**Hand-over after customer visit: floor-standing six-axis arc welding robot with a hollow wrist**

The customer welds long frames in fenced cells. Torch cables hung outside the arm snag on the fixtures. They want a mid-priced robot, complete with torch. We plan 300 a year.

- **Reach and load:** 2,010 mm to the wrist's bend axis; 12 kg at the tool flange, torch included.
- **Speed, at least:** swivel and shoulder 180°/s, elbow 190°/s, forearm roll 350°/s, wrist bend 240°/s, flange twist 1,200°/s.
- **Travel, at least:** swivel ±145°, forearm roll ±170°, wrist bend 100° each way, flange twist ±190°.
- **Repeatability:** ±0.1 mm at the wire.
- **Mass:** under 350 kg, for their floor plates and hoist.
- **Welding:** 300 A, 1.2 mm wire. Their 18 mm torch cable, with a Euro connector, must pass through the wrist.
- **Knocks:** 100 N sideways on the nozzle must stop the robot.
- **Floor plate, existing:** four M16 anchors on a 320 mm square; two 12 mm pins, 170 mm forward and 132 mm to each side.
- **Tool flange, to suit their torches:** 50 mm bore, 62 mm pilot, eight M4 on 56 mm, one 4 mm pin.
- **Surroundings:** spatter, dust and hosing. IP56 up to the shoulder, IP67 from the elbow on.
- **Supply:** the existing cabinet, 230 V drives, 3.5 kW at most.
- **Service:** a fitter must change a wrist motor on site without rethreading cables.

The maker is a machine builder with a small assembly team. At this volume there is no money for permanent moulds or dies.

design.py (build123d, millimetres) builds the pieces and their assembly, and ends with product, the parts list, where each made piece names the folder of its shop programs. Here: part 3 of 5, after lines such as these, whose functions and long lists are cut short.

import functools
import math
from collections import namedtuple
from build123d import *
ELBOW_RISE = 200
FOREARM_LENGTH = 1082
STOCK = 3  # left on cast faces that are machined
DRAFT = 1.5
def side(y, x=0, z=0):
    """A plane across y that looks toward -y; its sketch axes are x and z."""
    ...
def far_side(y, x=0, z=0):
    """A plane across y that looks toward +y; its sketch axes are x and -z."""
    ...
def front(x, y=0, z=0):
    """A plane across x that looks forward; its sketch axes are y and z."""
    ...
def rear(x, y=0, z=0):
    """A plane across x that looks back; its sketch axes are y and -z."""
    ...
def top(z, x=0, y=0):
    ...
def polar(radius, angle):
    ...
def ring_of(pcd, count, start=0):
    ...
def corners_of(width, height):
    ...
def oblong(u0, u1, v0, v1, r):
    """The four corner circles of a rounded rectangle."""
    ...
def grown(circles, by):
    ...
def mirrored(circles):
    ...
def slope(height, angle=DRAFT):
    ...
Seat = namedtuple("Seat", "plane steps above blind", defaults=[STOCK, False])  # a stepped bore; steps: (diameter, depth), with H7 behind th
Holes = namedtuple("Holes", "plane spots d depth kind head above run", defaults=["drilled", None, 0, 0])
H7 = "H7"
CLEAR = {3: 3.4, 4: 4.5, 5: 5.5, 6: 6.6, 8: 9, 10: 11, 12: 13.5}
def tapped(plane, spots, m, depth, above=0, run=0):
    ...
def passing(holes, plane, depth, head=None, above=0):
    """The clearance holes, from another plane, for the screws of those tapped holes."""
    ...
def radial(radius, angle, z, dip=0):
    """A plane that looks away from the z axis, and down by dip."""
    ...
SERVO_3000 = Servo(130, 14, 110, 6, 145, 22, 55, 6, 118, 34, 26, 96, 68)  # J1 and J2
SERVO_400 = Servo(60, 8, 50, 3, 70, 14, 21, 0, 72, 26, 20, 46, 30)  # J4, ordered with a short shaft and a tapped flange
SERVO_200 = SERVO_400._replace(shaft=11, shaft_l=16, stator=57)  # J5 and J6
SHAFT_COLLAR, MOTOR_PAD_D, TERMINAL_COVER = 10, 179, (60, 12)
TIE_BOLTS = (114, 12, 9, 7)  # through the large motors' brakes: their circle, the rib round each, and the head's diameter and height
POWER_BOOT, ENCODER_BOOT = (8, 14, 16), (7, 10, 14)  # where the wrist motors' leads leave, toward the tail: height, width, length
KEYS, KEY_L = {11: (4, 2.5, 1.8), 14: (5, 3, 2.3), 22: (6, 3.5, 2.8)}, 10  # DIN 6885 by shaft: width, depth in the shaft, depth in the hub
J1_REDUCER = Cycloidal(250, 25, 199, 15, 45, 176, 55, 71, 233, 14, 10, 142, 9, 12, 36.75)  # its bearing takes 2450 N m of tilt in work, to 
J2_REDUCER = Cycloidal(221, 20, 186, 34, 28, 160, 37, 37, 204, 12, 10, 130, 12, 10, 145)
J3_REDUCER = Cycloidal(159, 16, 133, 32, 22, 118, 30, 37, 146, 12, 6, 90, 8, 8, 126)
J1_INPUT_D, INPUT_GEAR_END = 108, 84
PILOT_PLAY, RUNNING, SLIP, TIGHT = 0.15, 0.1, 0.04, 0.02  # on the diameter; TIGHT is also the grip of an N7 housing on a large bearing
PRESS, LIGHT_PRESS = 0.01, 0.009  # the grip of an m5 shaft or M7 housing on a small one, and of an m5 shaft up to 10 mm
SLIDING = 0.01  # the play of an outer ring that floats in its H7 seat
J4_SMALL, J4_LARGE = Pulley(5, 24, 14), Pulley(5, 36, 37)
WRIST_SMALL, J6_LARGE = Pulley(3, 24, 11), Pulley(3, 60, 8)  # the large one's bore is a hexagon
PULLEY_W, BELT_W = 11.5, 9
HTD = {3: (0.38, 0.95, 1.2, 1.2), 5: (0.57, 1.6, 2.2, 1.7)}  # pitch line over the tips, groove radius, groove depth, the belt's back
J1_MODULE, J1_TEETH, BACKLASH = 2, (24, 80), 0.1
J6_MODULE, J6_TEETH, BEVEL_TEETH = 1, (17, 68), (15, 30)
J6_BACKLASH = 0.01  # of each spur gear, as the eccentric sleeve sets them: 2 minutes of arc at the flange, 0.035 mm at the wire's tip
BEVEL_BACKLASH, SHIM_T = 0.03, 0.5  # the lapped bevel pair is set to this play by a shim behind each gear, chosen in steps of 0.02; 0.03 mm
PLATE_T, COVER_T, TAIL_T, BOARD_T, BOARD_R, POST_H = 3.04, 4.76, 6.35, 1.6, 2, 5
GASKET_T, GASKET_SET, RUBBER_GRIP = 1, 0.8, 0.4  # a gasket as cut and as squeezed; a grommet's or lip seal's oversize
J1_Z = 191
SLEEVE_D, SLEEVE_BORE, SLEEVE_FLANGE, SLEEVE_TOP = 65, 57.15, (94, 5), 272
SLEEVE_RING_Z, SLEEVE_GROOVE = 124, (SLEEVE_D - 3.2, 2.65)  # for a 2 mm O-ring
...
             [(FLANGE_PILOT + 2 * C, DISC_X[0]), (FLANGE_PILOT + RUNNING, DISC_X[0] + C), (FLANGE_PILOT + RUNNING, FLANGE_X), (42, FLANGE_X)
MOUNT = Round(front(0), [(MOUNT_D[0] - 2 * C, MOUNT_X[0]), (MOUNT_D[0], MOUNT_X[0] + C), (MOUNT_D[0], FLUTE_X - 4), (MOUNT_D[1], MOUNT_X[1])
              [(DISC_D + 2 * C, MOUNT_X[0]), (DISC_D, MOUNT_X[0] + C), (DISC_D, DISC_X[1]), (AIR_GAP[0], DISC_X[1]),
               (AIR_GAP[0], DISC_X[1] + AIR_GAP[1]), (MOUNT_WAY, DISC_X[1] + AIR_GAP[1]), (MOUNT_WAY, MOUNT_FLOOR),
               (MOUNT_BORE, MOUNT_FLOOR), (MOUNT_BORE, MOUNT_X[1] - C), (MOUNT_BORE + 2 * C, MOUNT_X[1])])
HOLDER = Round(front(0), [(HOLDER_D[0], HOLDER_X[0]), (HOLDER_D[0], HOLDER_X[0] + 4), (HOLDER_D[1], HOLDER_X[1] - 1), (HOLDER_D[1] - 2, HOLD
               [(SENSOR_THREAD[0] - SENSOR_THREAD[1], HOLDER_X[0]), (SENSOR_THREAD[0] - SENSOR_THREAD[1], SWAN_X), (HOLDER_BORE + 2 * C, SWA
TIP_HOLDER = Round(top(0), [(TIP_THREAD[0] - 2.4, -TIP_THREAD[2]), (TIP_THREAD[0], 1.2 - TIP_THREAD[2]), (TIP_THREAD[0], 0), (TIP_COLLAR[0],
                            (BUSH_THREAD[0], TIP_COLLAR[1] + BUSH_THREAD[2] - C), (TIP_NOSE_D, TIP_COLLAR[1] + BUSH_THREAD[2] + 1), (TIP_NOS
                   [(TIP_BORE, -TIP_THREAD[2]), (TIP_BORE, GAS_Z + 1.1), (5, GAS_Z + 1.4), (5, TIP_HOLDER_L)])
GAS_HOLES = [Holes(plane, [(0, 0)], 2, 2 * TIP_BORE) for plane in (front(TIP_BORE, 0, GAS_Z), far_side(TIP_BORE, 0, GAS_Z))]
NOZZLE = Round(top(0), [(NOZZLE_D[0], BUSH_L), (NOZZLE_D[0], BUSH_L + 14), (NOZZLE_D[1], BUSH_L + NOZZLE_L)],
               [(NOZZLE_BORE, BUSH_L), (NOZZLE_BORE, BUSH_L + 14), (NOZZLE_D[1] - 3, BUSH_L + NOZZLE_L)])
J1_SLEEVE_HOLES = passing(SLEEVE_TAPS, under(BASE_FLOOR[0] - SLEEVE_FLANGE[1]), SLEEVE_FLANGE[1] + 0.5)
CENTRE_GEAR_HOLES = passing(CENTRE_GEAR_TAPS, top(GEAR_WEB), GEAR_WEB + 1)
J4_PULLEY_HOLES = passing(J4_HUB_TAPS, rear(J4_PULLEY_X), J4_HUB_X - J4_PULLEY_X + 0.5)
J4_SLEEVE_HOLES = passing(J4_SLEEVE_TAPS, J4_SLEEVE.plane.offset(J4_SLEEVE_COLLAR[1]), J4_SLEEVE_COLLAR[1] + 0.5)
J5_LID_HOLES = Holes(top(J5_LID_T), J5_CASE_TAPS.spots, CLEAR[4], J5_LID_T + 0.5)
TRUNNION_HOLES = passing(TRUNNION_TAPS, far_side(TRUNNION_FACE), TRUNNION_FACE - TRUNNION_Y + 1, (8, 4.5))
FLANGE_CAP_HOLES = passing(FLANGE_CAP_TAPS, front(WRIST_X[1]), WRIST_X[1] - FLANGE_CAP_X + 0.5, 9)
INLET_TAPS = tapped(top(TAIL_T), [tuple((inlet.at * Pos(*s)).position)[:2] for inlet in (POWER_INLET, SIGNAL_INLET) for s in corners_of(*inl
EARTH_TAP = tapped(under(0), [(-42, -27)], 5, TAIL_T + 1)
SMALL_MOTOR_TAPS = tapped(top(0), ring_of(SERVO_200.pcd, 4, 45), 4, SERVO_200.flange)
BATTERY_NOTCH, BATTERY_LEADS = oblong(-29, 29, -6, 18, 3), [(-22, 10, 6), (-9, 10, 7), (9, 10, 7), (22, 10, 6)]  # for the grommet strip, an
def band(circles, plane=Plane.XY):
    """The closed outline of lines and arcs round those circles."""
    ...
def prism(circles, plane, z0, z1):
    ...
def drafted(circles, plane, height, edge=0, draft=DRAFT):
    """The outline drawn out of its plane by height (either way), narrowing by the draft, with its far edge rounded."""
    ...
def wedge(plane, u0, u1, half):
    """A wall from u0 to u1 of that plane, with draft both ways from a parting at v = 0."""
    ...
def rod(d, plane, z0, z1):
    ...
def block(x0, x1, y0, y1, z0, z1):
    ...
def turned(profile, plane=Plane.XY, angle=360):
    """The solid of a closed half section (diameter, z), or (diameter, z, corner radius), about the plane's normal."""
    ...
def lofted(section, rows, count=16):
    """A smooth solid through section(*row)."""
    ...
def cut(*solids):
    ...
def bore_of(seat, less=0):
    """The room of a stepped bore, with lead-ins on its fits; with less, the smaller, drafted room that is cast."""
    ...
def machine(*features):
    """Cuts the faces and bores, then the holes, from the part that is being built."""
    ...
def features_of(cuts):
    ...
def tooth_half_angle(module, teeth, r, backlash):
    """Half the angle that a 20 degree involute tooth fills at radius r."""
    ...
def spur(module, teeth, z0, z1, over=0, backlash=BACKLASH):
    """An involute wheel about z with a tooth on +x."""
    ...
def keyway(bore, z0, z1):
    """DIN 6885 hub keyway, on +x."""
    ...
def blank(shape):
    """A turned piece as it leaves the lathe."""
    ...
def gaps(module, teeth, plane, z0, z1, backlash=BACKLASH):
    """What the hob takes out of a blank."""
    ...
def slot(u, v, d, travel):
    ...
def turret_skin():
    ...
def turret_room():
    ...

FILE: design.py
@functools.cache
def turret_pockets():
    """They take the weight out of the drum, from below."""
    return [turned([(2 * r, *rest) for r, *rest in section], Plane.XY.rotated((0, 0, a)), b - a) for section, a, b in DRUM_ROOMS]


@functools.cache
def turret_ways():
    return [bore_of(J2_SEAT._replace(steps=[J2_SEAT.steps[0], (J2_SEAT.steps[1][0], J2_MOTOR_Y - TURRET_FACE + STOCK + 1)]), STOCK),
            rod(HARNESS_WAY.d - 2 * STOCK, side(BOX_FACE, *HARNESS_WAY.spots[0]), STOCK + 1, BOX_FACE - UPRIGHT_Y[1] - 4)]


@functools.cache
def make_turret():
    with BuildPart() as part:
        add(turret_skin())
        cut(turret_room(), *turret_pockets(), *turret_ways())
        machine(*features_of(TURRET_CUTS))
    return part.part


@functools.cache
def box_room():
    rim, depth = side(BOX_FACE + STOCK), BOX_FACE + STOCK - BOX_Y - BOX_WALL
    with BuildPart() as part:
        add(drafted(grown(BOX, -BOX_WALL), rim, depth, 3))
        cut(prism(oblong(-26, 26, -BOX_BOSS, 2, 4), Plane(BOX_MOUTH.origin, BOX_MOUTH.y_dir, BOX_MOUTH.x_dir), -40, 30))
        for x, z in BOX_TAPS.spots:
            cut(drafted(oblong(x - 7 - 20 * (x < -100), x + 7 + 20 * (x > 100), -z - 7, 60 - z, 5), rim.offset(depth + 1), -depth - 2, 0, 1))
    return part.part


@functools.cache
def box_casting():
    with BuildPart() as part:
        add(drafted(BOX, side(BOX_FACE + STOCK), BOX_FACE + STOCK - BOX_Y, 4))
        cut(box_room())
    return part.part


@functools.cache
def make_cable_box():
    with BuildPart() as part:
        add(box_casting())
        machine(*features_of(BOX_CUTS))
    return part.part


# ---------------------------------------------------------------- lower arm
def arm_circles(x0, x1, y0, y1, r0, r1):
    out, back = r0 + slope(y0 + r0 - ARM_PARTING), r1 + slope(y1 - r1 - ARM_PARTING)
    return [(x1, ARM_PARTING, 0), (x1 - back, y1 - r1, r1), (x0 + back, y1 - r1, r1), (x0, ARM_PARTING, 0), (x0 + out, y0 + r0, r0), (x1 - out, y0 + r0, r0)]


def arm_section(z, *sizes):
    return band(arm_circles(*sizes), top(z))


def arm_room_section(z, *sizes):
    return band(oblong(*sizes, 12), top(z))


def arm_end(row, way):
    """The half barrel that closes the arm round a joint."""
    z, _, _, y0, y1, _, _ = row
    circles = arm_circles(*row[1:])
    half = Face(band([circles[0], circles[1], (0, y1, 0), (0, y0, 0), circles[5]], top(z)))
    return Solid.revolve(half, 180, Axis((0, 0, z), (0, way, 0)))


def groove_section(z, half, floor):
    return Wire.make_ellipse(half + 3, 22, top(z, GROOVE_X, floor - 22))


@functools.cache
def arm_skin():
    with BuildPart() as part:
        add(lofted(arm_section, ARM_ROWS, 27))
        add([arm_end(ARM_ROWS[0], 1), arm_end(ARM_ROWS[-1], -1)])
        add(turned([(0, 0), (PEG_D, 0, 3), (PEG_D + 2 * slope(32, 1), -32), (0, -32)], STOP_PEGS[0]))
        add(turned([(0, 0), (ELBOW_PIN_BOSS, 0), (ELBOW_PIN_BOSS + 2 * slope(33), -33), (0, -33)], ELBOW_PIN_BORE.plane.offset(STOCK - 0.5)))
        cut(lofted(groove_section, GROOVE_ROWS, 9))
        cut(drafted(ARM_SLOT, side(-158), -6, 0, 10), drafted(grown(TEARDROP, 12), side(TEARDROP_Y - 12), -12, 0, 45))
        cut(bore_of(J2_CUP, STOCK), bore_of(J3_CUP, STOCK), arm_dish(0))
    return part.part


def arm_dish(k):
    return turned([(0, 0), (DISH_D[k], 0, 2), (DISH_D[k] + 2 * slope(50), 50), (0, 50)], HUB_PLUGS[k].plane)


def arm_windows():
    return [*[drafted(grown(window, 1), side(-126), 54, 0, 2) for window in (ARCH, ARM_WINDOW)], Solid.make_cone(CORE_VENT[2] / 2, CORE_VENT[2] / 2 - 2, 60, side(-104, *CORE_VENT[:2]))]


@functools.cache
def arm_room():
    with BuildPart() as part:
        add(lofted(arm_room_section, ARM_ROOM_ROWS, 14))
        add(arm_windows())
    return part.part


@functools.cache
def make_lower_arm():
    with BuildPart() as part:
        add(arm_skin())
        cut(arm_room(), arm_dish(1))
        machine(*features_of(ARM_CUTS))
    return part.part


# ---------------------------------------------------------------- elbow
def slab(circles, y0, y1, edge0, edge1, draft=DRAFT):
    """A side outline drawn both ways from the parting at y = 0."""
    return drafted(circles, side(0), -y0, edge0, draft).fuse(drafted(circles, side(0), -y1, edge1, draft))


def boss(d, plane, z0, z1):
    """A round about x whose two faces lean in from the parting at y = 0."""
    return rod(d, plane, z0 - 1, z1 + 1) & wedge(top(plane.origin.Z), *sorted(plane.offset(z).origin.X for z in (z0, z1)), d)


@functools.cache
def housing_skin():
    with BuildPart() as part:
        add(slab(STRUT, *STRUT_Y, 14, 14))
        add(slab(GEARBOX, GEARBOX_Y[0] - STOCK, GEARBOX_Y[1], 2, 16))
        add(turned([(0, STOCK - HOUSING_FACE), (HOUSING_HUB_D, STOCK - HOUSING_FACE, 2), (HOUSING_HUB_D + 3, 0),
                    (HOUSING_HUB_D + 1, -HOUSING_BACK - STOCK, 3), (0, -HOUSING_BACK - STOCK)], side(0)))
        add(turned([(0, 236), (COLLAR_D - 22, 236), (COLLAR_D - 1, 254), (COLLAR_D - 1, 300), (0, 300)], J4_AXIS) & boss(COLLAR_D + 9, J4_AXIS, 200, COLLAR_X + STOCK + 0.8))
        cut(turned([(0, 0), (MOTOR_PAD_D - 2 * STOCK - 2, 0, 3), (MOTOR_PAD_D - 2 * STOCK, 40), (0, 40)], J3_MOUNT.offset(STOCK)))
        for a, b, reach in STOP_LUGS:
            add(slab([(*polar(reach - 4, a), 4), (*polar(reach - 4, b), 4), (*polar(70, b), 4), (*polar(70, a), 4)], HOUSING_FACE + 1, 6, 2, 2))
        add([turned([(0, 2), (FEEDER_BOSS_D, 2), (FEEDER_BOSS_D + 2, -16), (0, -16)], Plane(FEEDER_TAPS.plane.from_local_coords(s), z_dir=(0, 1, 0))) for s in FEEDER_TAPS.spots])
    return part.part


def housing_prints():
    """The three openings, in which the core stands."""
    return [drafted(grown(SIDE_WINDOW, 0.5), side(GEARBOX_Y[0] + 14), 40, 0, 2), rod(REAR_OPENING, J4_AXIS, 63, 120) & boss(90, J4_AXIS, 64, 130),
            bore_of(J4_SEAT._replace(above=25), STOCK) & boss(150, J4_AXIS, 200, COLLAR_X + 25)]


@functools.cache
def housing_room():
    wall = HOUSING_WALL
    with BuildPart() as part:
        add(slab(GEARBOX_ROOM, GEARBOX_Y[0] + wall, GEARBOX_Y[1] - wall, 4, 9))
        add(slab(STRUT_ROOM, STRUT_Y[0] + wall, STRUT_Y[1] - wall, 7, 7))
        add(housing_prints())
    return part.part

@functools.cache
def housing_bore():
    return turned([(0, 75), (J3_REDUCER.spigot - 8, 75), (J3_REDUCER.spigot - 6, -HOUSING_FACE + STOCK), (J3_REDUCER.spigot - 6, -HOUSING_FACE - J3_SEAT.steps[0][1] + STOCK),
                   (J3_SEAT.steps[1][0] - 6, -HOUSING_FACE - J3_SEAT.steps[0][1] + STOCK), (J3_SEAT.steps[1][0] - 6, 0), (J3_SEAT.steps[1][0] - 10, -62), (0, -62)], side(0))


@functools.cache
def make_elbow_housing():
    with BuildPart() as part:
        add(housing_skin())
        cut(housing_room(), housing_bore())
        machine(*features_of(HOUSING_CUTS))
    return part.part


def snout(wall):
    section = lambda s, a, b: Wire.make_ellipse(a - wall, b - wall - 0.01, SNOUT.offset(s))
    return lofted(section, SNOUT_ROWS[:3] if wall else [*SNOUT_ROWS[:3], (2, *SNOUT_ROWS[3][1:])], 7)


@functools.cache
def cap_skin():
    return drafted(CAP, CAP_PARTING, CAP_PARTING.origin.Y - CAP_Y, CAP_EDGE) + snout(0)


@functools.cache
def cap_room():
    with BuildPart() as part:
        add([drafted(CAP_INSIDE, CAP_PARTING, CAP_PARTING.origin.Y - CAP_Y - CAP_WALL, CAP_EDGE - CAP_WALL), snout(CAP_WALL)])
        cut(*[rod(14, side(GEARBOX_Y[0], x, z), -STOCK, GEARBOX_Y[0] - CAP_Y) for x, z in CAP_TAPS.spots])
    return part.part


@functools.cache
def make_elbow_cap():
    with BuildPart() as part:
        add(cap_skin())
        cut(cap_room())
        machine(*features_of(CAP_CUTS))
    return part.part


# ---------------------------------------------------------------- forearm
def neck_section(x, half, high, low, keel, wall=0):
    r = 12 - wall
    right = [(keel - 6, low + 13, r), (half - 12, 5 - NECK_FLAT, r), (half - 12, NECK_FLAT - 4, r), (16, high - 13, r)]
    return band([(0, low + wall, 0), *right, (0, high - wall, 0), *[(-u, v, q) for u, v, q in reversed(right)]], front(x))


@functools.cache
def neck_skin():
    with BuildPart() as part:
        add(lofted(neck_section, NECK_ROWS, 22))
        for end in NECK_ENDS:
            add([boss(NECK_FLANGE, end, -NECK_FLANGE_T - STOCK - 1.5, STOCK + 0.5), boss(NECK_PILOT + 6, end, -2, NECK_PILOT_H + STOCK)])
    return part.part


def neck_mouth(end):
    return boss(NECK_BORE, end, -26, 45)


@functools.cache
def neck_room():
    rows = [(NECK_X[0] + 22, *NECK_ROWS[0][1:]), *NECK_ROWS[1:-2], (NECK_X[1] - 22, *NECK_ROWS[-2][1:])]
    with BuildPart() as part:
        add(lofted(lambda *row: neck_section(*row, NECK_WALL), rows, 20))
        add([neck_mouth(end) for end in NECK_ENDS])
    return part.part


@functools.cache
def make_neck():
    with BuildPart() as part:
        add(neck_skin())
        cut(neck_room())
        machine(*features_of(NECK_CUTS), *[f for row in NECK_ROW_CUTS for f in row])
    return part.part


def belly_section(x, half, low, high=30):
    return Wire.make_ellipse(half, (high - low) / 2, front(x, 0, (high + low) / 2))


@functools.cache
def fork_skin():
    with BuildPart() as part:
        add(slab(grown(FORK, 1.5), FORK_Y[0] - 2, FORK_Y[1] + 2, 0, 0, 1))
        add(lofted(belly_section, BELLY_ROWS, 9))
        add(turned([(0, 690), (NECK_FLANGE + 2, 690), *FORK_COLLAR, (0, FORK_COLLAR[1][1])], front(0)) & boss(NECK_FLANGE + 9, front(0), NECK_X[1] - STOCK - 0.7, 800))
        for face, floor, way in zip(FORK_Y, FORK_FLOOR, (-1, 1)):
            cut(drafted(grown(FORK, 0.5 - FORK_RIM), side(face + way * 3), way * (abs(face - floor) + 3), 0, 2))
    return part.part


def fork_prints():
    """The gap between the prongs, and the openings in which the core stands."""
    (near, far), end = FORK_GAP, FOREARM_LENGTH + 90
    gap = prism([(end, 0, 0), (end - 2, far, 0), (FORK_GAP_X + 31, far - 30, 30), (FORK_GAP_X, 0, 0), (FORK_GAP_X + 31, near + 30, 30), (end - 2, near, 0)], top(0), -110, 110)
    (u, v), (depth, width) = (size / 2 for size in MOTOR_WINDOW), LEAD_NOTCH
    upper = [(u + depth - 4, width / 2 - 4, 4), (u + 3, width / 2 + 3, -3), (u - 5, v - 5, 5), (5 - u, v - 5, 5)]
    window = upper + mirrored(upper)
    return [(gap & slab(oblong(900, 1200, -75, 105, 5), -70, 70, 0, 0)) - rod(2 * EAR_R, side(FORK_BOSS_Y, FOREARM_LENGTH), 0, 20),
            boss(NECK_BORE, front(0), NECK_X[1] - 45, 750), *[drafted(window, seat.offset(-14), 30, 0, 1) for seat in MOTOR_SEATS],
            drafted(mirrored(oblong(*HAND_WINDOW, 6)), far_side(FORK_ROOM_Y[1] - 5), 30, 0, 1),
            turned([(0, -84), (52, -84), (56, 0), (52, 78), (0, 78)], side(0, FOREARM_LENGTH))]


def torch_funnel(wall=0):
    """The funnel's room; with wall, its outside."""
    funnel = Solid.make_loft([Wire.make_circle(d / 2 + wall, front(x - back, 0, z)) for (x, z, d), back in zip(TORCH_FUNNEL, (wall, 0))], True)
    return funnel.fillet(2 + wall, funnel.faces().sort_by(Axis.X)[0].edges())


@functools.cache
def fork_room():
    with BuildPart() as part:
        add(prism(grown(FORK, -FORK_WALL), side(0), -FORK_ROOM_Y[1], -FORK_ROOM_Y[0]) & block(700, FORK_GAP_X - FORK_WALL, -100, 100, -100, 100))
        add(lofted(lambda *row: belly_section(*row, 22), BELLY_ROOM_ROWS, 9))
        cut(block(FUNNEL_X - FORK_WALL / 2, FORK_GAP_X, -45, 45, -45, FUNNEL_BED))
        cut(torch_funnel(FORK_WALL))
        add([torch_funnel(), rod(TORCH_WAY[1], front(FUNNEL_X, 0, TORCH_WAY[0]), -FORK_WALL - 4, 4)])
        add(turned([(0, FORK_THROAT[0][1]), *FORK_THROAT, (0, FORK_THROAT[1][1])], front(0)))
        add(fork_prints())
    return part.part


@functools.cache
def make_fork():
    with BuildPart() as part:
        add(fork_skin())
        cut(fork_room())
        machine(*features_of(FORK_CUTS))
    return part.part


# ---------------------------------------------------------------- wrist
@functools.cache
def wrist_skin():
    half, corner = WRIST_W / 2, WRIST_W / 2 - WRIST_R
    square = [(half, 0, 0), (corner - 1, corner, WRIST_R), (1 - corner, corner, WRIST_R), (-half, 0, 0)]
    with BuildPart() as part:
        add(prism(square, front(0), 50, 110) & wedge(side(0), WRIST_X[0] - 1, WRIST_X[1] + STOCK + 0.5, 80))
        fillet([e for e in part.faces().sort_by(Axis.X)[0].edges() if e.center().Z > 1], 3)
        mirror(about=Plane.XY)
        for y0, y1 in ((EAR_Y[0] - STOCK - 0.5, EAR_Y[1] + 1), (EAR_Y[2] - 1, EAR_Y[3] + STOCK + 0.5)):
            add(prism([(0, 0, EAR_R), (62, -26, 8), (62, 26, 8)], side(0), -80, 80) & wedge(front(0), y0, y1, 80))
        add(turned([(0, 30), (BRIDGE[0] - 46, 30), (BRIDGE[0], WRIST_X[0] + 3), (0, WRIST_X[0] + 3)], front(0)) & wedge(side(0), BRIDGE[1] - 1, 80, 80))
    return part.part


def wrist_room():
    return bore_of(J6_SEAT._replace(above=30), STOCK) & wedge(side(0), 0, WRIST_X[1] + 30, 80)


def cable_round():
    """The round on the bore's rear edge, above and below the torch cable; it is milled from between the ears."""
    d, x, r = FLANGE_BORE + 1.8, BRIDGE[1] - 0.7, CABLE_ROUNDS[1]
    return turned([(0, x - 0.5), (d + 2 * r + 2, x - 0.5), (d + 2 * r + 2, x), (d, x, r), (d, x + r + 1), (0, x + r + 1)], front(0)) & block(x - 1, x + 10, -20, 20, -40, 40)


@functools.cache
def make_wrist_body():
    with BuildPart() as part:
        add(wrist_skin())
        cut(wrist_room())
        machine(*features_of(WRIST_CUTS))
        cut(cable_round())
    return part.part


# ---------------------------------------------------------------- covers
@functools.cache
def guard_skin():
    z0, z1 = GUARD_Z
    return prism(GUARD, top(0), z0 - 1, z1 + 1) & drafted(oblong(-120, 80, z0, z1, 5), side(GUARD_RIM + STOCK), 60)


@functools.cache
def guard_room():
    (z0, z1), inner = GUARD_Z, grown(GUARD, -GUARD_WALL)
    arm = [(-100.5, -60, 0), (-82, -137, 19.5), (37, -137, 19.5), (56.5, -60, 0)]
    with BuildPart() as part:
        add([prism(arm, top(0), z0 - 1, z1 + 1), prism([(GROOVE_X, -167, CONDUIT_D / 2 + 3), (GROOVE_X, -140, CONDUIT_D / 2 + 3)], top(0), z1 - 10, z1 + 1)])
        add(prism(inner, top(0), z0 - 2, z1 + 2), mode=Mode.INTERSECT)
        add(prism(inner, top(0), z0 + GUARD_WALL + 1, z1 - GUARD_WALL - 1))
        cut(*[rod(13, side(GUARD_TAPS.plane.origin.Y, x, z), -2, 50) for x, z in GUARD_TAPS.spots])
    return part.part


@functools.cache
def make_conduit_guard():
    with BuildPart() as part:
        add(guard_skin())
        cut(guard_room())
        machine(*features_of(GUARD_CUTS))
    return part.part


@functools.cache
def make_battery_cover():
    (w, _, depth), outline = BATTERY_BOX, BATTERY_OUTLINE
    with BuildPart() as part:
        add(drafted(outline, top(0), depth, 4))
        cut(drafted(grown(outline, -2.5), top(0), depth - 2.5, 1.5))
        add([rod(9, top(0, *spot), 0, depth - 2) for spot in BATTERY_TAPS.spots])
        cut(prism(BATTERY_NOTCH, front(-w / 2), -1, 4))
        machine(Holes(top(depth), BATTERY_TAPS.spots, CLEAR[4], depth + 1, head=(7.4, 4)))
    return part.part


def socket_at(name):
    """The face in which a wrist lead's socket meets its plug, in the forearm."""
    return front(PLUG_X, PLUG_Y, PLUG_Z + PLUG_PITCH * list(FORK_LEADS).index(name))


def plug_outline(name, more=0):
    half_y, half_z = (size / 2 + more for size in WRIST_PLUGS[name.split()[-1]])
    return oblong(-half_y, half_y, -half_z, half_z, 1.5 + more)


@functools.cache
def make_plug_holder():
    (width, bridge, wall), (x, _), floor = PLUG_HOLDER, HOLDER_TAPS.spots[0], FORK_FLOOR[1]
    with BuildPart() as part:
        add(prism([(u, v, width / 2) for u, v in HOLDER_TAPS.spots], HOLDER_TAPS.plane, 0, bridge))
        add(prism(oblong(PLUG_Y - WRIST_PLUGS["power"][0] / 2 - wall, floor + 1, HAND_WINDOW[2] + 1, HAND_WINDOW[3] - 1, 1), front(x), -width / 2, width / 2))
        cut(*[prism(plug_outline(name, 0.1), socket_at(name), 0, -SOCKET_L) for name in FORK_LEADS])
        machine(passing(HOLDER_TAPS, HOLDER_TAPS.plane.offset(bridge), bridge + 1))
    return part.part


def guide_tube(size, ends):
    with BuildPart() as part:
        with BuildSketch(front(ends[0])):
            Circle(size[0] / 2)
            Circle(size[1] / 2, mode=Mode.SUBTRACT)
        extrude(amount=ends[1] - ends[0])
    return part.part


def make_j4_guide():
    return guide_tube(J4_GUIDE, J4_GUIDE_X)


def make_fork_guide():
    return guide_tube(FORK_GUIDE, FORK_GUIDE_X)


# ---------------------------------------------------------------- sheet pieces: outline, windows and plain holes in the flat
def keyhole(less):
    """The base cover's outline, or one that much smaller."""
    r, half, x = REBATE_R - BASE_COVER_PLAY - less, REBATE_HALF - BASE_COVER_PLAY - less, BASE_COVER_X + less
    waist = -math.sqrt((r + 6) ** 2 - (half + 5) ** 2)
    upper = [(waist, half + 5, -5), (x + 6, half - 6, 6)]
    return [(0, 0, r), *upper, *mirrored(upper)]


Flat = namedtuple("Flat", "thickness outline windows holes")
TRAVEL = 4  # of the slots that tension the belts
INLET_WINDOWS = [[(*tuple((inlet.at * Pos(u, v)).position)[:2], 3) for u, v in corners_of(inlet.cut[0] - 6, inlet.cut[1] - 6)] for inlet in (POWER_INLET, SIGNAL_INLET)]
CONNECTOR_PLATE = Flat(TAIL_T, TAIL_PLATE, INLET_WINDOWS, [(u, v, CLEAR[5]) for u, v in TAIL_TAPS.spots])
ELBOW_REAR_COVER = Flat(PLATE_T, REAR_COVER, [], [(0, 0, INLET_D + 0.5), *[(u, v, CLEAR[4]) for u, v in REAR_TAPS.spots]])
MOTOR_PLATE_FLAT = Flat(PLATE_T, oblong(-MOTOR_PLATE[0] / 2, MOTOR_PLATE[0] / 2, -MOTOR_PLATE[1] / 2, MOTOR_PLATE[1] / 2, 9),
                        [slot(u, v, CLEAR[4], TRAVEL) for u, v in corners_of(*MOTOR_PLATE_HOLES)],
                        [(0, 0, SERVO_200.pilot + 0.3), *[(u, v, CLEAR[4]) for u, v in SMALL_MOTOR_TAPS.spots]])
FORK_AT_WRIST = [(u - FOREARM_LENGTH, v, r) for u, v, r in FORK]
COVER_HOLES = [(u - FOREARM_LENGTH, v) for u, v in COVER_SPOTS]
FORK_GASKET = Flat(GASKET_T, FORK_AT_WRIST, [grown(FORK_AT_WRIST, -FORK_RIM)], [(u, v, CLEAR[4]) for u, v in COVER_HOLES])
TAIL_GASKET = Flat(GASKET_T, TAIL_PLATE, [TAIL_WINDOW], CONNECTOR_PLATE.holes)
BASE_COVER_HOLES = [(u, v, CLEAR[4]) for u, v in BASE_COVER_TAPS.spots]
BASE_COVER = Flat(PLATE_T, keyhole(0), [], BASE_COVER_HOLES)
BASE_GASKET = Flat(GASKET_T, keyhole(0), [keyhole(BASE_COVER_RIM)], BASE_COVER_HOLES)
REAR_GASKET = Flat(GASKET_T, REAR_COVER, [], [(0, 0, REAR_OPENING), *ELBOW_REAR_COVER.holes[1:]])
CAP_GASKET = Flat(GASKET_T, CAP, [CAP_WINDOW], [(u, v, CLEAR[5]) for u, v in CAP_TAPS.spots])
BATTERY_OUTLINE = oblong(-BATTERY_BOX[0] / 2, BATTERY_BOX[0] / 2, -BATTERY_BOX[1] / 2, BATTERY_BOX[1] / 2, 6)
BATTERY_GASKET = Flat(GASKET_T, BATTERY_OUTLINE, [[(u, v, 4) for u, v in BATTERY_POST_TAPS.spots]], [(u, v, CLEAR[4]) for u, v in BATTERY_TAPS.spots])
FLANGE_GASKET = Flat(GASKET_T, [(0, 0, FLANGE_GASKET_D[1] / 2)], [], [(0, 0, FLANGE_GASKET_D[0])])
COVER_SINKS = Holes(top(COVER_T), COVER_HOLES, CLEAR[4], COVER_T + 1, head=9)
HUB_SINKS = [Holes(top(PLATE_T), taps.spots, CLEAR[3], PLATE_T + 1, head=6.8) for taps in HUB_TAPS]


def plate(flat):
    with BuildPart() as part:
        with BuildSketch():
            add(Face(band(flat.outline) if len(flat.outline) > 1 else Wire.make_circle(flat.outline[0][2])))
            for window in flat.windows:
                add(Face(band(window)), mode=Mode.SUBTRACT)
            for u, v, d in flat.holes:
                with Locations((u, v)):
                    Circle(d / 2, mode=Mode.SUBTRACT)
        extrude(amount=flat.thickness)
    return part.part


def make_connector_plate():
    with BuildPart() as part:
        add(plate(CONNECTOR_PLATE))
        machine(INLET_TAPS, EARTH_TAP)
    return part.part


def make_base_cover():
    return plate(BASE_COVER)


def make_base_gasket():
    return plate(BASE_GASKET)


def make_rear_cover():
    return plate(ELBOW_REAR_COVER)


def make_motor_plate():
    return plate(MOTOR_PLATE_FLAT)


def make_fork_gasket():
    return plate(FORK_GASKET)


def make_tail_gasket():
    return plate(TAIL_GASKET)


def make_rear_gasket():
    return plate(REAR_GASKET)


def make_cap_gasket():
    return plate(CAP_GASKET)


def make_battery_gasket():
    return plate(BATTERY_GASKET)


def make_flange_gasket():
    return plate(FLANGE_GASKET)


def make_near_cover():
    with BuildPart() as part:
        add(plate(Flat(COVER_T, FORK_AT_WRIST, [], [])))
        chamfer(part.edges().group_by(Axis.Z)[-1], COVER_EDGE)
        machine(COVER_SINKS)
    return part.part


def make_far_cover():
    with BuildPart() as part:
        add(mirror(make_near_cover(), Plane.XZ, mode=Mode.PRIVATE))
    return part.part


def hub_cover(k):
    with BuildPart() as part:
        with BuildSketch():
            Circle(HUB_COVER_D[k] / 2)
        extrude(amount=PLATE_T)
        machine(HUB_SINKS[k])
    return part.part


def make_shoulder_cover():
    return hub_cover(0)


def make_elbow_cover():
    return hub_cover(1)


# The J4 motor's bracket, in the motor's frame: its web lies on the motor's flange, and two feet fold forward onto the housing.
BRACKET_FOOT_X = J4_CENTRES + GEARBOX_Y[0]
BRACKET_WINDOWS = [slot(0, 0, SERVO_400.pilot + 0.5, TRAVEL - 1), *[slot(u, v, CLEAR[4], TRAVEL - 1) for u, v in SMALL_MOTOR_TAPS.spots]]


def make_motor_bracket():
    inner, root = BRACKET_HALF - BRACKET_FOOT, BRACKET_FOOT_X - PLATE_T - BRACKET_R
    with BuildPart() as part:
        add(plate(Flat(PLATE_T, bracket_web(root), BRACKET_WINDOWS, [])))
        for y in (inner, -BRACKET_HALF):
            with BuildSketch(Plane.XZ.offset(-y)):
                with Locations((root, PLATE_T + BRACKET_R)):
                    Circle(BRACKET_R + PLATE_T)
                    Circle(BRACKET_R, mode=Mode.SUBTRACT)
                    Rectangle(20, 20, align=(Align.MIN, Align.MAX), mode=Mode.INTERSECT)
                with Locations((BRACKET_FOOT_X, PLATE_T + BRACKET_R)):
                    Rectangle(PLATE_T, BRACKET_END - J4_MOTOR_X - PLATE_T - BRACKET_R, align=(Align.MAX, Align.MIN))
            extrude(amount=-BRACKET_FOOT)
        toes = part.edges().filter_by(Axis.X).group_by(Axis.Z)[-1].sort_by(Axis.Y)
        fillet([toes[0], toes[-1]], BRACKET_TOE_R)
        cut(*[rod(CLEAR[5], front(BRACKET_FOOT_X, z - ELBOW_RISE, x - J4_MOTOR_X), 1, -PLATE_T - 1) for x, z in BRACKET_TAPS.spots])
    return part.part


def bracket_web(root, toe=0):
    """The web's outline, with the feet cut off at root and their outer corners rounded by toe; a relief lies beside each foot."""
    inner, half, relief = BRACKET_HALF - BRACKET_FOOT, BRACKET_HALF, 3
    upper = [(BRACKET_FOOT_X + 1, inner - relief, 0), (BRACKET_FOOT_X - 9, inner - relief / 2, -relief / 2), (root, inner, 0), (root - toe, half - toe, toe), (-4, half - 6, 6), (-26, 26, 6)]
    return upper + mirrored(upper)


def board(size, spots, holes=()):
    return plate(Flat(BOARD_T, oblong(-size[0] / 2, size[0] / 2, -size[1] / 2, size[1] / 2, BOARD_R), [], [*[(u, v, 3.2) for u, v in spots], *holes]))


def make_battery_board():
    u, v, d = CELL_HOLDER_HOLES
    return board(BATTERY_BOARD, BATTERY_POST_TAPS.spots, [(CELL_X + way * u, way * v, d) for way in (1, -1)])


def make_encoder_board():
    return board(HUB_BOARD, HUB_POST_TAPS.spots)


# ---------------------------------------------------------------- turned pieces
def lathe_piece(shape, *features, less=()):
    with BuildPart() as part:
        add(blank(shape))
        if less:
            cut(*less)
        machine(*features)
    return part.part


def make_j1_sleeve():
    return lathe_piece(J1_SLEEVE, J1_SLEEVE_HOLES, less=[groove(SLEEVE_GROOVE[0], SLEEVE_D + 1, top(SLEEVE_RING_Z), -SLEEVE_GROOVE[1] / 2, SLEEVE_GROOVE[1] / 2)])


def make_centre_gear():
    return lathe_piece(CENTRE_GEAR, CENTRE_GEAR_HOLES, less=[gaps(J1_MODULE, J1_TEETH[1], top(0), 0, CENTRE_GEAR_W)])


def make_j1_pinion():
    return lathe_piece(J1_PINION, less=[gaps(J1_MODULE, J1_TEETH[0], top(0), *PINION_Z[1:]), keyway(SERVO_3000.shaft, 0, 60)])


def make_pinion_washer():
    return lathe_piece(PINION_WASHER)


def tip_radius(pulley):
    return pulley.pitch * pulley.teeth / math.tau - HTD[pulley.pitch][0]


def groove_radius(pulley):
    """Of the circle on which the grooves' round roots have their centres."""
    return tip_radius(pulley) - HTD[pulley.pitch][2] + HTD[pulley.pitch][1]


def pulley_grooves(pulley, plane, z0, z1):
    r, ends = HTD[pulley.pitch][1], (groove_radius(pulley), tip_radius(pulley))
    return [prism([(*polar(end, 360 * k / pulley.teeth), r) for end in ends], plane, z0, z1) for k in range(pulley.teeth)]


def make_j4_pulley():
    return lathe_piece(J4_PULLEY, J4_PULLEY_HOLES, less=pulley_grooves(J4_LARGE, front(J4_PULLEY_X), -1, PULLEY_W - 1))


def make_roll_flange():
    return lathe_piece(ROLL_FLANGE, *ROLL_FLANGE_CUTS, *NECK_TAPS[:2], ROLL_MARK)


def make_j4_sleeve():
    return lathe_piece(J4_SLEEVE, J4_SLEEVE_HOLES)

def make_j5_lid():
    return lathe_piece(J5_LID, J5_LID_HOLES, less=[rod(J5_GROOVE[0], top(0), *J5_GROOVE_Z)])


def make_trunnion():
    return lathe_piece(TRUNNION, TRUNNION_HOLES)


def make_j6_shaft():
    return lathe_piece(J6_SHAFT, CROSS_PIN, PULLER_TAP, less=[gaps(J6_MODULE, J6_TEETH[0], front(0), *J6_PINION_X, J6_BACKLASH)])


def make_input_spacer():
    return lathe_piece(INPUT_SPACER)


def make_bearing_spacer():
    return lathe_piece(BEARING_SPACER)


def make_bearing_sleeve():
    return lathe_piece(BEARING_SLEEVE, *SLEEVE_SEATS, SLEEVE_FLAT)


def groove(root, outer, plane, z0, z1):
    return turned([(root, z0), (outer, z0), (outer, z1), (root, z1)], plane)


def make_flange_shaft():
    relief = groove(NUT_RELIEF[0], NUT_THREAD[0], front(0), *NUT_RELIEF[1:])
    with BuildPart() as part:
        add(lathe_piece(FLANGE_SHAFT, FLANGE_TAPS, FLANGE_PIN, less=[gaps(J6_MODULE, J6_TEETH[1], front(0), FLANGE_GEAR_X, FLANGE_BEARING_X, J6_BACKLASH), relief]))
        fillet([min(part.edges().group_by(Axis.X)[0], key=lambda e: e.length)], CABLE_ROUNDS[0])
    return part.part


def make_flange_nut():
    return lathe_piece(FLANGE_NUT, *NUT_SLOTS, less=[rod(NUT_THREAD[0], front(0), *NUT_X)])


def make_flange_cap():
    return lathe_piece(FLANGE_CAP, FLANGE_CAP_HOLES)


def make_insulating_disc():
    return lathe_piece(DISC, *DISC_CUTS)


def make_torch_mount():
    return lathe_piece(MOUNT, *MOUNT_CUTS, *SENSOR_TAPS, MOUNT_PIN, MOUNT_MARK)


def make_torch_holder():
    return lathe_piece(HOLDER, SPANNER_HOLE, less=[rod(SENSOR_THREAD[0], front(HOLDER_X[0]), -1, SENSOR_THREAD[2] + 2)])


def make_tip_holder():
    reliefs = [groove(TIP_THREAD[0] - 2.8, TIP_THREAD[0] + 1, top(0), -THREAD_RELIEF, 0), groove(BUSH_THREAD[0] - 1.4, BUSH_THREAD[0] + 1, top(TIP_COLLAR[1]), 0, FINE_RELIEF)]
    return lathe_piece(TIP_HOLDER, TIP_FLATS, *GAS_HOLES, less=[rod(CONTACT_TIP[2], top(TIP_HOLDER_L), 1, -CONTACT_TIP[3] - 1), *reliefs])


def make_nozzle():
    return lathe_piece(NOZZLE, less=[rod(NOZZLE_THREAD[0], top(BUSH_L), -1, NOZZLE_THREAD[2] + 2)])


# ---------------------------------------------------------------- bought parts
HEADS = {"ISO4762": {3: (5.5, 3), 4: (7, 4), 5: (8.5, 5), 6: (10, 6), 8: (13, 8), 10: (16, 10), 12: (18, 12)}, "ISO7380": {4: (7.6, 2.2)},
         "ISO10642": {3: (6.72, 1.86), 4: (8.96, 2.48), 5: (11.2, 3.1)}}


@functools.cache
def make_screw(standard, m, length):
    tip = min(0.12 * m, 0.6)
    shank = [(0, -length), (m - 2 * tip, -length), (m, tip - length)]
    d, h = HEADS.get(standard, {}).get(m, (m, 0))
    head, crown = {"ISO4762": ([(m, 0), (d, 0), (d, 0.9 * h), (0.9 * d, h)], h), "ISO7380": ([(m, 0), (d, 0), (d, 0.15 * h), (0.85 * d, 0.55 * h), (0.45 * d, h)], h),
                   "ISO10642": ([(m, -h), (d, 0)], 0), "ISO4026": ([(m, 0)], 0)}[standard]
    with BuildPart() as part:
        add(turned([*shank, *head, (0, crown)]))
        with BuildSketch(top(crown)):
            RegularPolygon(m * (0.4 if standard == "ISO4762" else 0.3 if h else 0.25), 6, major_radius=False)
        extrude(amount=-0.5 * m if standard == "ISO4762" else -0.4 * m, mode=Mode.SUBTRACT)
    return part.part


@functools.cache
def make_ring(bore, outside, width):
    with BuildPart() as part:
        with BuildSketch():
            Circle(outside / 2)
            Circle(bore / 2, mode=Mode.SUBTRACT)
        extrude(amount=width)
    return part.part


def ball_row(bore, outside, width, play=0):
    return Solid.make_torus(bore / 2 + 0.1625 * (outside - bore), 0.15 * (outside - bore) + play / 2, top(width / 2))


def make_inner_ring(bore, outside, width, floating=False):
    ring = make_ring(bore, bore + 0.325 * (outside - bore), width)
    with BuildPart() as part:
        add(ring)
        if floating:
            add(ball_row(bore, outside, width))
    return part.part


def make_outer_ring(bore, outside, width, floating=False):
    ring = make_ring(bore + 0.325 * (outside - bore) + RUNNING, outside, width)
    with BuildPart() as part:
        add(ring)
        if floating:
            cut(ball_row(bore, outside, width, RUNNING))
    return part.part


@functools.cache
def make_dowel(d, length):
    with BuildPart() as part:
        add(turned([(0, 0), (0.8 * d, 0), (d, 0.1 * d), (d, length - 0.1 * d), (0.8 * d, length), (0, length)]))
    return part.part


@functools.cache
def make_o_ring(bore, cord):
    with BuildPart() as part:
        Torus((bore + cord) / 2, cord / 2)
    return part.part


def spigot_ring(spigot, cord):
    """The stock O-ring for a groove 0.8 of the cord deep in that spigot."""
    return round(spigot - 1.6 * cord), cord


def face_ring(reducer):
    """The one in the output's face, inside its screws and pin."""
    return reducer.bore + 4, 2


def o_ring_groove(spigot, cord, z):
    return groove(spigot - 1.6 * cord, spigot + 1, top(z), -0.65 * cord, 0.65 * cord)


def face_groove(bore, cord, face):
    return groove(bore - 0.3 * cord, bore + 2.3 * cord, face, -0.8 * cord, 1)


def make_lip_seal(shaft, housing, width):
    """Its back is at z = 0; the open side and the lip face the grease."""
    outside = housing + RUBBER_GRIP
    with BuildPart() as part:
        add(turned([(outside, 0), (outside, width), (outside - 2.4, width), (outside - 2.4, 1.2), (shaft + 3, 1.2),
                    (shaft + 2, width - 1), (shaft - RUBBER_GRIP, width - 1), (shaft - RUBBER_GRIP, width - 2), (shaft + 1, 0)]))
    return part.part


# Servo motors: z = 0 on the flange's face, the shaft toward +z.
def frame_outline(servo):
    half, corner = servo.width / 2, servo.pcd / 2 - (9 if servo.key else 5)
    edge = corner * math.sqrt(2) - half
    return [(u * a, v * b, 0) for u, v, flip in ((1, 1, 0), (-1, 1, 1), (-1, -1, 0), (1, -1, 1)) for a, b in ((half, edge), (edge, half))[::1 - 2 * flip]]


def sockets(servo):
    """The mouths of the power and the encoder socket, which are angled, on the large motors."""
    way, far = (Vector(-1, 0, 0), 1) if servo == SERVO_3000 else (Vector(1, 0, -1).normalized(), -1)
    power, encoder = Vector(0, servo.width / 2 + 24, 20 - servo.stator), Vector(0, far * (servo.encoder_d / 2 + 26), -servo.stator - servo.brake - servo.encoder / 2 + 2)
    return Plane(power + way * 26, z_dir=way), Plane(encoder + Vector(way.X, 0, 0).normalized() * 19, z_dir=(way.X, 0, 0))


def boot_outlet(servo, encoder):
    """Where a wrist motor's lead leaves its boot."""
    if encoder:
        return Vector(servo.encoder_d / 2 - 1 + ENCODER_BOOT[0] / 2, 0, -servo.stator - servo.brake - servo.encoder + 4)
    return Vector(servo.width / 2 + POWER_BOOT[0] / 2, 0, 4 - servo.stator)


def lead_boot(servo, encoder):
    height, width, length = ENCODER_BOOT if encoder else POWER_BOOT
    return prism(oblong(-height / 2 - 3, height / 2, -width / 2, width / 2, 2), Plane(boot_outlet(servo, encoder)), 0, length)


def make_stator(servo):
    half = servo.width / 2
    with BuildPart() as part:
        add(prism(oblong(-half, half, -half, half, servo.width / 16), top(0), -servo.flange, 0))
        add(prism(frame_outline(servo), top(0), -servo.stator, -servo.flange))
        add(turned([(0, 0), (servo.pilot - SLIP, 0), (servo.pilot - SLIP, servo.pilot_h - C), (servo.pilot - 2 * C, servo.pilot_h), (0, servo.pilot_h)]))
        cut(rod(servo.rotor_d + 1, top(0), -servo.flange, 6 - servo.stator), rod(servo.shaft + 3 + RUNNING, top(0), -servo.stator, servo.pilot_h))
        if servo.key:
            mouth = sockets(servo)[0]
            with PolarLocations(half, 4), Locations((0, 14, -servo.stator / 2 - 4), (0, -14, -servo.stator / 2 - 4)):
                Box(4, 5, servo.stator - 30, mode=Mode.SUBTRACT)
            add(turned([(0, half - 3), (40, half - 3), (40, half + 7, 1), (28, half + 7), (28, half + 40, 3), (0, half + 40)], far_side(0, 0, 20 - servo.stator)))
            add(rod(23, mouth, 0, -26))
            if servo == SERVO_3000:
                add(drafted(oblong(-TERMINAL_COVER[0] / 2, TERMINAL_COVER[0] / 2, -servo.stator - servo.brake, -30, 4), front(half - 2), TERMINAL_COVER[1] + 2, 2))
            cut(o_ring_groove(servo.pilot, 2, servo.pilot_h / 2))
            machine(Holes(top(0), ring_of(servo.pcd, 4, 45), CLEAR[8], servo.flange))
        else:
            if servo == SERVO_200:
                add(lead_boot(servo, False))
            machine(SMALL_MOTOR_TAPS._replace(kind="drilled"))
    return part.part


def make_rotor(servo):
    collar = SHAFT_COLLAR if servo.key else servo.pilot_h + 1
    tail, neck = -servo.stator - servo.brake - servo.encoder / 2, servo.shaft + 3
    with BuildPart() as part:
        add(turned([(0, tail), (neck / 2, tail), (neck / 2, -servo.stator), (neck, -servo.stator), (neck, 6.05 - servo.stator),
                    (servo.rotor_d, 6.05 - servo.stator), (servo.rotor_d, -servo.flange - 0.05),
                    (neck, -servo.flange - 0.05), (neck, collar), (servo.shaft - TIGHT, collar), (servo.shaft - TIGHT, servo.shaft_l - C),
                    (servo.shaft - 2 * C, servo.shaft_l), (0, servo.shaft_l)]))
        if servo.key:
            add(block(0, servo.shaft / 2 + 2.5, -servo.key / 2, servo.key / 2, collar + 4, servo.shaft_l - 3))  # DIN 6885 key, h9: both flanks bear in the hub's JS9 keyway
            machine(shaft_tap(servo))
        else:
            cut(key_pocket(servo.shaft, servo.shaft_l))
    return part.part


def shaft_tap(servo):
    return tapped(top(servo.shaft_l), [(0, 0)], 5, 14)


def key_seat(shaft, end):
    """The floor of the key's pocket, on +x, 1 short of the shaft's end."""
    return front(shaft / 2 - KEYS[shaft][1], 0, end - 1 - KEY_L / 2).location


@functools.cache
def make_key(shaft):
    width = KEYS[shaft][0]
    with BuildPart() as part:
        with BuildSketch():
            SlotOverall(KEY_L, width, rotation=90)
        extrude(amount=width)
    return part.part


def key_pocket(shaft, end):
    width = KEYS[shaft][0]
    return prism([(0, way * (KEY_L - width) / 2, width / 2) for way in (1, -1)], Plane(key_seat(shaft, end)), 0, width)


def make_brake(servo):
    end = -servo.stator - servo.brake
    with BuildPart() as part:
        add(prism([(u * 0.96, v * 0.96, r) for u, v, r in frame_outline(servo)], top(0), end, -servo.stator))
        if servo.key:
            circle, rib, head, height = TIE_BOLTS
            for u, v in ring_of(circle, 4, 45):
                add([rod(rib, top(end, u, v), 0, servo.brake), rod(head, top(end, u, v), 0, -height)])
                cut(hexagon(5, end - height, end - 3).moved(Pos(u, v)))
        cut(rod((servo.shaft + 3) / 2 + RUNNING, top(0), end, 0), rod(servo.shaft + 4, top(-servo.stator), 0, -1))
    return part.part


def make_encoder(servo):
    z = -servo.stator - servo.brake
    with BuildPart() as part:
        add(turned([(0, z - servo.encoder), (servo.encoder_d - 2, z - servo.encoder, servo.encoder / 6), (servo.encoder_d, z), (0, z)]))
        cut(rod((servo.shaft + 3) / 2 + RUNNING, top(z), 0, -servo.encoder / 2 - 1))
        if servo.key:
            mouth = sockets(servo)[1]
            root = mouth.offset(-19).origin
            add(rod(17, Plane((0, 0, root.Z), z_dir=(0, root.Y, 0)), servo.encoder_d / 2 - 4, abs(root.Y) + 9))
            add(rod(12, mouth, 0, -19))
        elif servo == SERVO_200:
            add(lead_boot(servo, True))
    return part.part


PLUGS = {"Power plug": (23, 27, 44), "Encoder plug": (12, 15, 30)}  # thread, outside, length: keyed M23 and M12 circular plugs


def make_plug(thread, d, length):
    with BuildPart() as part:
        add(turned([(0, 0), (thread, 0), (thread, -8), (d, -8), (d, 8), (d - 3, 9), (d - 3, length - 16), (d * 0.55, length - 8), (0, length - 8)]))
    return part.part


# Cycloidal reducers: case, output carrier with its bearings, and input.
def carrier_profile(r, play):
    back, waist = -r.spigot_l, r.output - 8
    return [(r.output - 2 + play, back), (r.output - 2 + play, back + 6 + play / 2), (waist + play, back + 6 + play / 2),
            (waist + play, r.nose - 4 - play / 2), (r.output - PILOT_PLAY + play, r.nose - 4 - play / 2)]


def output_taps(r):
    return tapped(top(r.output_z), ring_of(r.out_pcd, r.out_n), r.out_m, 2 * r.out_m)


def pin_spot(r):
    return -r.out_pcd / 2 + (0 if r == J1_REDUCER else 16), 0


def make_reducer_case(r):
    with BuildPart() as part:
        add(turned([(r.spigot - 2 * C, -r.spigot_l), (r.spigot - PILOT_PLAY, C - r.spigot_l), (r.spigot - PILOT_PLAY, 0),
                    (r.d, 0), (r.d, r.flange), (r.spigot - 1, r.flange), (r.spigot - 1, r.nose),
                    (r.output - PILOT_PLAY + RUNNING, r.nose), *carrier_profile(r, RUNNING)[::-1]]))
        cut(o_ring_groove(r.spigot, 3, -7))
        machine(Holes(top(r.flange), ring_of(r.case_pcd, r.case_n), CLEAR[r.case_m], r.flange))
    return part.part


def make_reducer_output(r):
    with BuildPart() as part:
        add(turned([(r.bore, -r.spigot_l), *carrier_profile(r, 0), (r.output - PILOT_PLAY, r.output_z - C), (r.output - 2 * C, r.output_z), (r.bore, r.output_z)]))
        if r == J1_REDUCER:
            cut(rod(J1_INPUT_D + RUNNING, top(0), -r.spigot_l, 5.05), rod(J1_INPUT_D + 8 + RUNNING, top(0), -5.05, 5.05))
            port = top(r.output_z, *polar(J1_PORT[0], -J1_PORT[1]))  # the grease passage, which opens on the cycloid discs
            cut(rod(J1_PORT_D, port, 0, -r.output_z - r.spigot_l), face_groove(*J1_PORT_RING, port), rod(J1_PORT_D, radial(J1_PORT[0], -J1_PORT[1], r.flange), 0, 12))
        cut(face_groove(*face_ring(r), top(r.output_z)))
        machine(output_taps(r), Holes(top(r.output_z), [pin_spot(r)], OUTPUT_PIN, 12))
    return part.part


def make_j1_input():
    """The hollow input gear shaft; z = 0 under the centre gear."""
    foot = J1_Z - 5 - CENTRE_GEAR_Z
    with BuildPart() as part:
        add(turned([(J1_REDUCER.bore, foot), (J1_INPUT_D + 8, foot), (J1_INPUT_D + 8, foot + 10), (J1_INPUT_D, foot + 10), (J1_INPUT_D, 0),
                    (GEAR_PILOT - TIGHT, 0), (GEAR_PILOT - TIGHT, GEAR_WEB - 2), (J1_REDUCER.bore, GEAR_WEB - 2)]))
        machine(CENTRE_GEAR_TAPS)
    return part.part


def make_input_gear():
    """Supplied with the reducer; it sits on the motor's keyed shaft, in the motor's frame."""
    servo = SERVO_3000
    with BuildPart() as part:
        add(rod(J2_REDUCER.bore - 1, top(0), SHAFT_COLLAR, servo.shaft_l + 6))
        add(spur(1.5, 16, servo.shaft_l + 6, INPUT_GEAR_END))
        cut(rod(servo.shaft, top(0), 0, servo.shaft_l + 1), keyway(servo.shaft, 0, servo.shaft_l + 1), rod(CLEAR[5], top(0), 0, INPUT_GEAR_END))
    return part.part


# Strain-wave reducers: case with the crossed-roller bearing's outer ring, output, and wave generator.
def make_j4_case():
    face = J4_X + J4_FLANGE_T
    with BuildPart() as part:
        add(turned([(J4_HUB_D + RUNNING, J4_X - 12), (J4_BODY_D, J4_X - 12), (J4_BODY_D, J4_X), (J4_FLANGE_D - SLIP, J4_X),
                    (J4_FLANGE_D - SLIP, face), (J4_OUT_D + RUNNING, face), (J4_OUT_D + RUNNING, face - 4),
                    (J4_OUT_D + 4, face - 4), (J4_OUT_D + 4, J4_X + 4), (J4_HUB_D + RUNNING, J4_X + 4)], front(0)))
        machine(Holes(front(face), J4_CASE_TAPS.spots, CLEAR[5], J4_FLANGE_T))
    return part.part


def make_j4_output():
    face = J4_X + J4_FLANGE_T
    with BuildPart() as part:
        add(turned([(80, J4_X + 4.05), (J4_OUT_D + 4 - RUNNING, J4_X + 4.05), (J4_OUT_D + 4 - RUNNING, face - 4.05), (J4_OUT_D - SLIP, face - 4.05), (J4_OUT_D - SLIP, J4_OUT_X),
                    (J4_BORE, J4_OUT_X), (J4_BORE, J4_OUT_X - 6), (80, J4_OUT_X - 6)], front(0)))
        machine(J4_OUT_TAPS)
    return part.part


def make_j4_wave_generator():
    with BuildPart() as part:
        add(turned([(J4_BORE, J4_HUB_X), (J4_HUB_D - TIGHT, J4_HUB_X), (J4_HUB_D - TIGHT, J4_X + 4.05), (60, J4_X + 4.05),
                    (60, J4_X + 16), (80 - RUNNING, J4_X + 16), (80 - RUNNING, J4_OUT_X - 9),
                    (J4_HUB_D, J4_OUT_X - 9), (J4_HUB_D, J4_OUT_X - 6.05), (J4_BORE, J4_OUT_X - 6.05)], front(0)))
        machine(J4_HUB_TAPS)
    return part.part


J5_OUT, J5_CUP, J5_PILOT = J5_Y - J5_OUT_Y, J5_Y - J5_CUP_Y, J5_Y - PILOT_BEARING_Y  # along the unit's own z, which points to the belt


def make_j5_case():
    with BuildPart() as part:
        add(turned([(J5_BODY_D - SLIP, J5_OUT + 2), (J5_BODY_D - SLIP, 0), (J5_FLANGE_D, 0), (J5_FLANGE_D, J5_FLANGE_T), (J5_CUP_D + 4, J5_FLANGE_T), (J5_CUP_D + 4, J5_OUT + 10),
                    (62, J5_OUT + 10), (62, J5_OUT + 5), (56, J5_OUT + 5), (56, J5_OUT + 2)]))
        machine(Holes(top(J5_FLANGE_T), J5_CASE_TAPS.spots, CLEAR[4], J5_FLANGE_T))
    return part.part


def make_j5_output():
    with BuildPart() as part:
        add(turned([(0, J5_OUT - 3), (24 - SLIP, J5_OUT - 3), (24 - SLIP, J5_OUT), (56 - RUNNING, J5_OUT), (56 - RUNNING, J5_OUT + 5.05),
                    (62 - RUNNING, J5_OUT + 5.05), (62 - RUNNING, J5_OUT + 9.95),
                    (J5_CUP_D + 4 - RUNNING, J5_OUT + 9.95), (J5_CUP_D + 4 - RUNNING, -5), (J5_CUP_D, -5), (J5_CUP_D, J5_CUP), (0, J5_CUP)]))
        cut(bore_of(Seat(top(J5_CUP), [(PILOT_BEARING[1] + SLIDING, J5_CUP - J5_PILOT + WAVE_GAP, H7)], 0)))
        machine(Holes(top(J5_CUP), J5_OUT_TAPS.spots, CLEAR[5], J5_CUP - J5_OUT))
    return part.part


def make_j5_wave_generator():
    seat, step, end = J5_Y - J5_BEARING_Y, J5_Y - J5_PULLEY_Y, J5_Y - J5_PULLEY_Y + PULLEY_W
    with BuildPart() as part:
        add(turned([(0, J5_PILOT), (PILOT_BEARING[0] + LIGHT_PRESS, J5_PILOT), (PILOT_BEARING[0] + LIGHT_PRESS, J5_PILOT + PILOT_BEARING[2]), (10, J5_PILOT + PILOT_BEARING[2]), (10, -15),
                    (J5_CUP_D - RUNNING, -15), (J5_CUP_D - RUNNING, -6), (14.5, -6), (14.5, seat), (J5_BEARING[0] + PRESS, seat), (J5_BEARING[0] + PRESS, step),
                    (WRIST_SMALL.bore - TIGHT, step), (WRIST_SMALL.bore - TIGHT, end), (0, end)]))
        cut(key_pocket(WRIST_SMALL.bore, end))
    return part.part


def make_circlip():
    """As it sits in its groove: it narrows from its back to two lugs with holes for the pliers."""
    (thickness, back, lug), r = J5_CIRCLIP, J5_GROOVE[0] / 2
    eyes = [polar(r - lug / 2, way * 28) for way in (1, -1)]
    with BuildPart() as part:
        with BuildSketch():
            Circle(r)
            with Locations((back / 4, 0)):
                Circle(r - 3 * back / 4, mode=Mode.SUBTRACT)
            with Locations(*eyes):
                Circle(lug / 2 - 0.1)
                Circle(1, mode=Mode.SUBTRACT)
            Polygon((0, 0), polar(2 * r, -20), polar(2 * r, 20), align=None, mode=Mode.SUBTRACT)
        extrude(amount=thickness)
    return part.part


def make_wave_washer():
    """Three waves, drawn 0.2 higher than the gap that they press in."""
    bore, outside, strip = WAVE_WASHER

    def section(angle):
        z = (WAVE_GAP + 0.2 - strip) * (1 - math.cos(math.radians(3 * angle))) / 2
        return Wire.make_polygon([(*polar(d / 2, angle), z + t) for d, t in ((bore, 0), (outside, 0), (outside, strip), (bore, strip))])

    with BuildPart() as part:
        add([Solid.make_loft([section(start + 15 * k) for k in range(9)]) for start in (0, 120, 240)])
    return part.part


# Belt stages and the bevel pair.
def set_screw_tap(pulley):
    return tapped(rear(-tip_radius(pulley), 0, PULLEY_W / 2), [(0, 0)], 3, tip_radius(pulley) - pulley.bore / 2 + 1)


def toothed_rim(pulley, flanges):
    """Only the motor's pulley has an outer flange, so that the belt slides onto the other from the side."""
    d = 2 * tip_radius(pulley)
    with BuildPart(mode=Mode.PRIVATE) as part:
        add([rod(d, top(0), 0, PULLEY_W), *[rod(d + 4, top(z), 0, 1) for z in (0, PULLEY_W - 1)[:flanges]]])
        cut(*pulley_grooves(pulley, top(0), 1, PULLEY_W + (1 if flanges == 1 else -1)))
    return part.part


@functools.cache
def make_pulley(pulley, flanges=2):
    with BuildPart() as part:
        add(toothed_rim(pulley, flanges))
        cut(rod(pulley.bore, top(0), 0, PULLEY_W), keyway(pulley.bore, 0, PULLEY_W))
        machine(set_screw_tap(pulley)._replace(kind="drilled", above=1))
    return part.part


def hexagon(width, z0, z1):
    return prism([(u, v, 0) for u, v in ring_of(width / math.cos(math.pi / 6), 6)], top(0), z0, z1)


def make_j6_pulley():
    """It is counterbored to reach over the trunnion's nose."""
    seat, face = NOSE_Y - J6_PULLEY_Y, J6_HUB_Y - J6_PULLEY_Y
    with BuildPart() as part:
        add(toothed_rim(J6_LARGE, 1))
        cut(rod(TRUNNION_NOSE + 2, top(0), 0, seat + 0.5))
        add(rod(RING_SHOULDER, top(0), seat, face))
        cut(hexagon(J6_LARGE.bore, seat, seat + HEXAGON_L + 0.3))
        machine(Holes(top(face), [(0, 0)], CLEAR[4], face, head=9))
    return part.part


def make_belt(first, second, reach):
    """Round a pulley at the origin and another at reach."""
    wheels = [(0, 0, tip_radius(first)), (*reach, tip_radius(second))]
    with BuildPart() as part:
        add(prism(grown(wheels, HTD[first.pitch][3]), top((PULLEY_W - BELT_W) / 2), 0, BELT_W))
        cut(prism(wheels, top(0), 0, PULLEY_W))
    return part.part

def bevel(teeth, mate, hub, phase):
    """Straight bevel teeth of module 1 about +z, with the cones' apex at the origin; hub: the profile from the heel's root to the axis."""
    cone, angle = math.hypot(teeth, mate) / 2, math.atan2(teeth, mate)
    along, out, virtual = Vector(math.sin(angle), 0, math.cos(angle)), Vector(math.cos(angle), 0, -math.sin(angle)), teeth / math.cos(angle)
    spot = lambda h, t=0, k=1: (along * cone + out * h + Vector(0, t, 0)) * k
    flank = [polar(virtual / 2 + h, 180 / virtual - tooth_half_angle(1, virtual, virtual / 2 + h, BEVEL_BACKLASH / 2)) for h in (-1.25, -0.5, 0, 0.5, 1.3)]
    gap = Solid.make_loft([Wire.make_polygon([spot(r - virtual / 2, way * t, k) for way in (1, -1) for r, t in flank[::way]]) for k in (0.6, 1.1)], True)
    rim = [(2 * p.X, p.Z) for p in (spot(-1.6, 0, 0.7), spot(1, 0, 0.7), spot(1), spot(-1.6))]
    return turned([(0, rim[0][1]), *rim, *hub]).cut(*[gap.rotate(Axis.Z, phase + 360 * k / teeth) for k in range(teeth)])
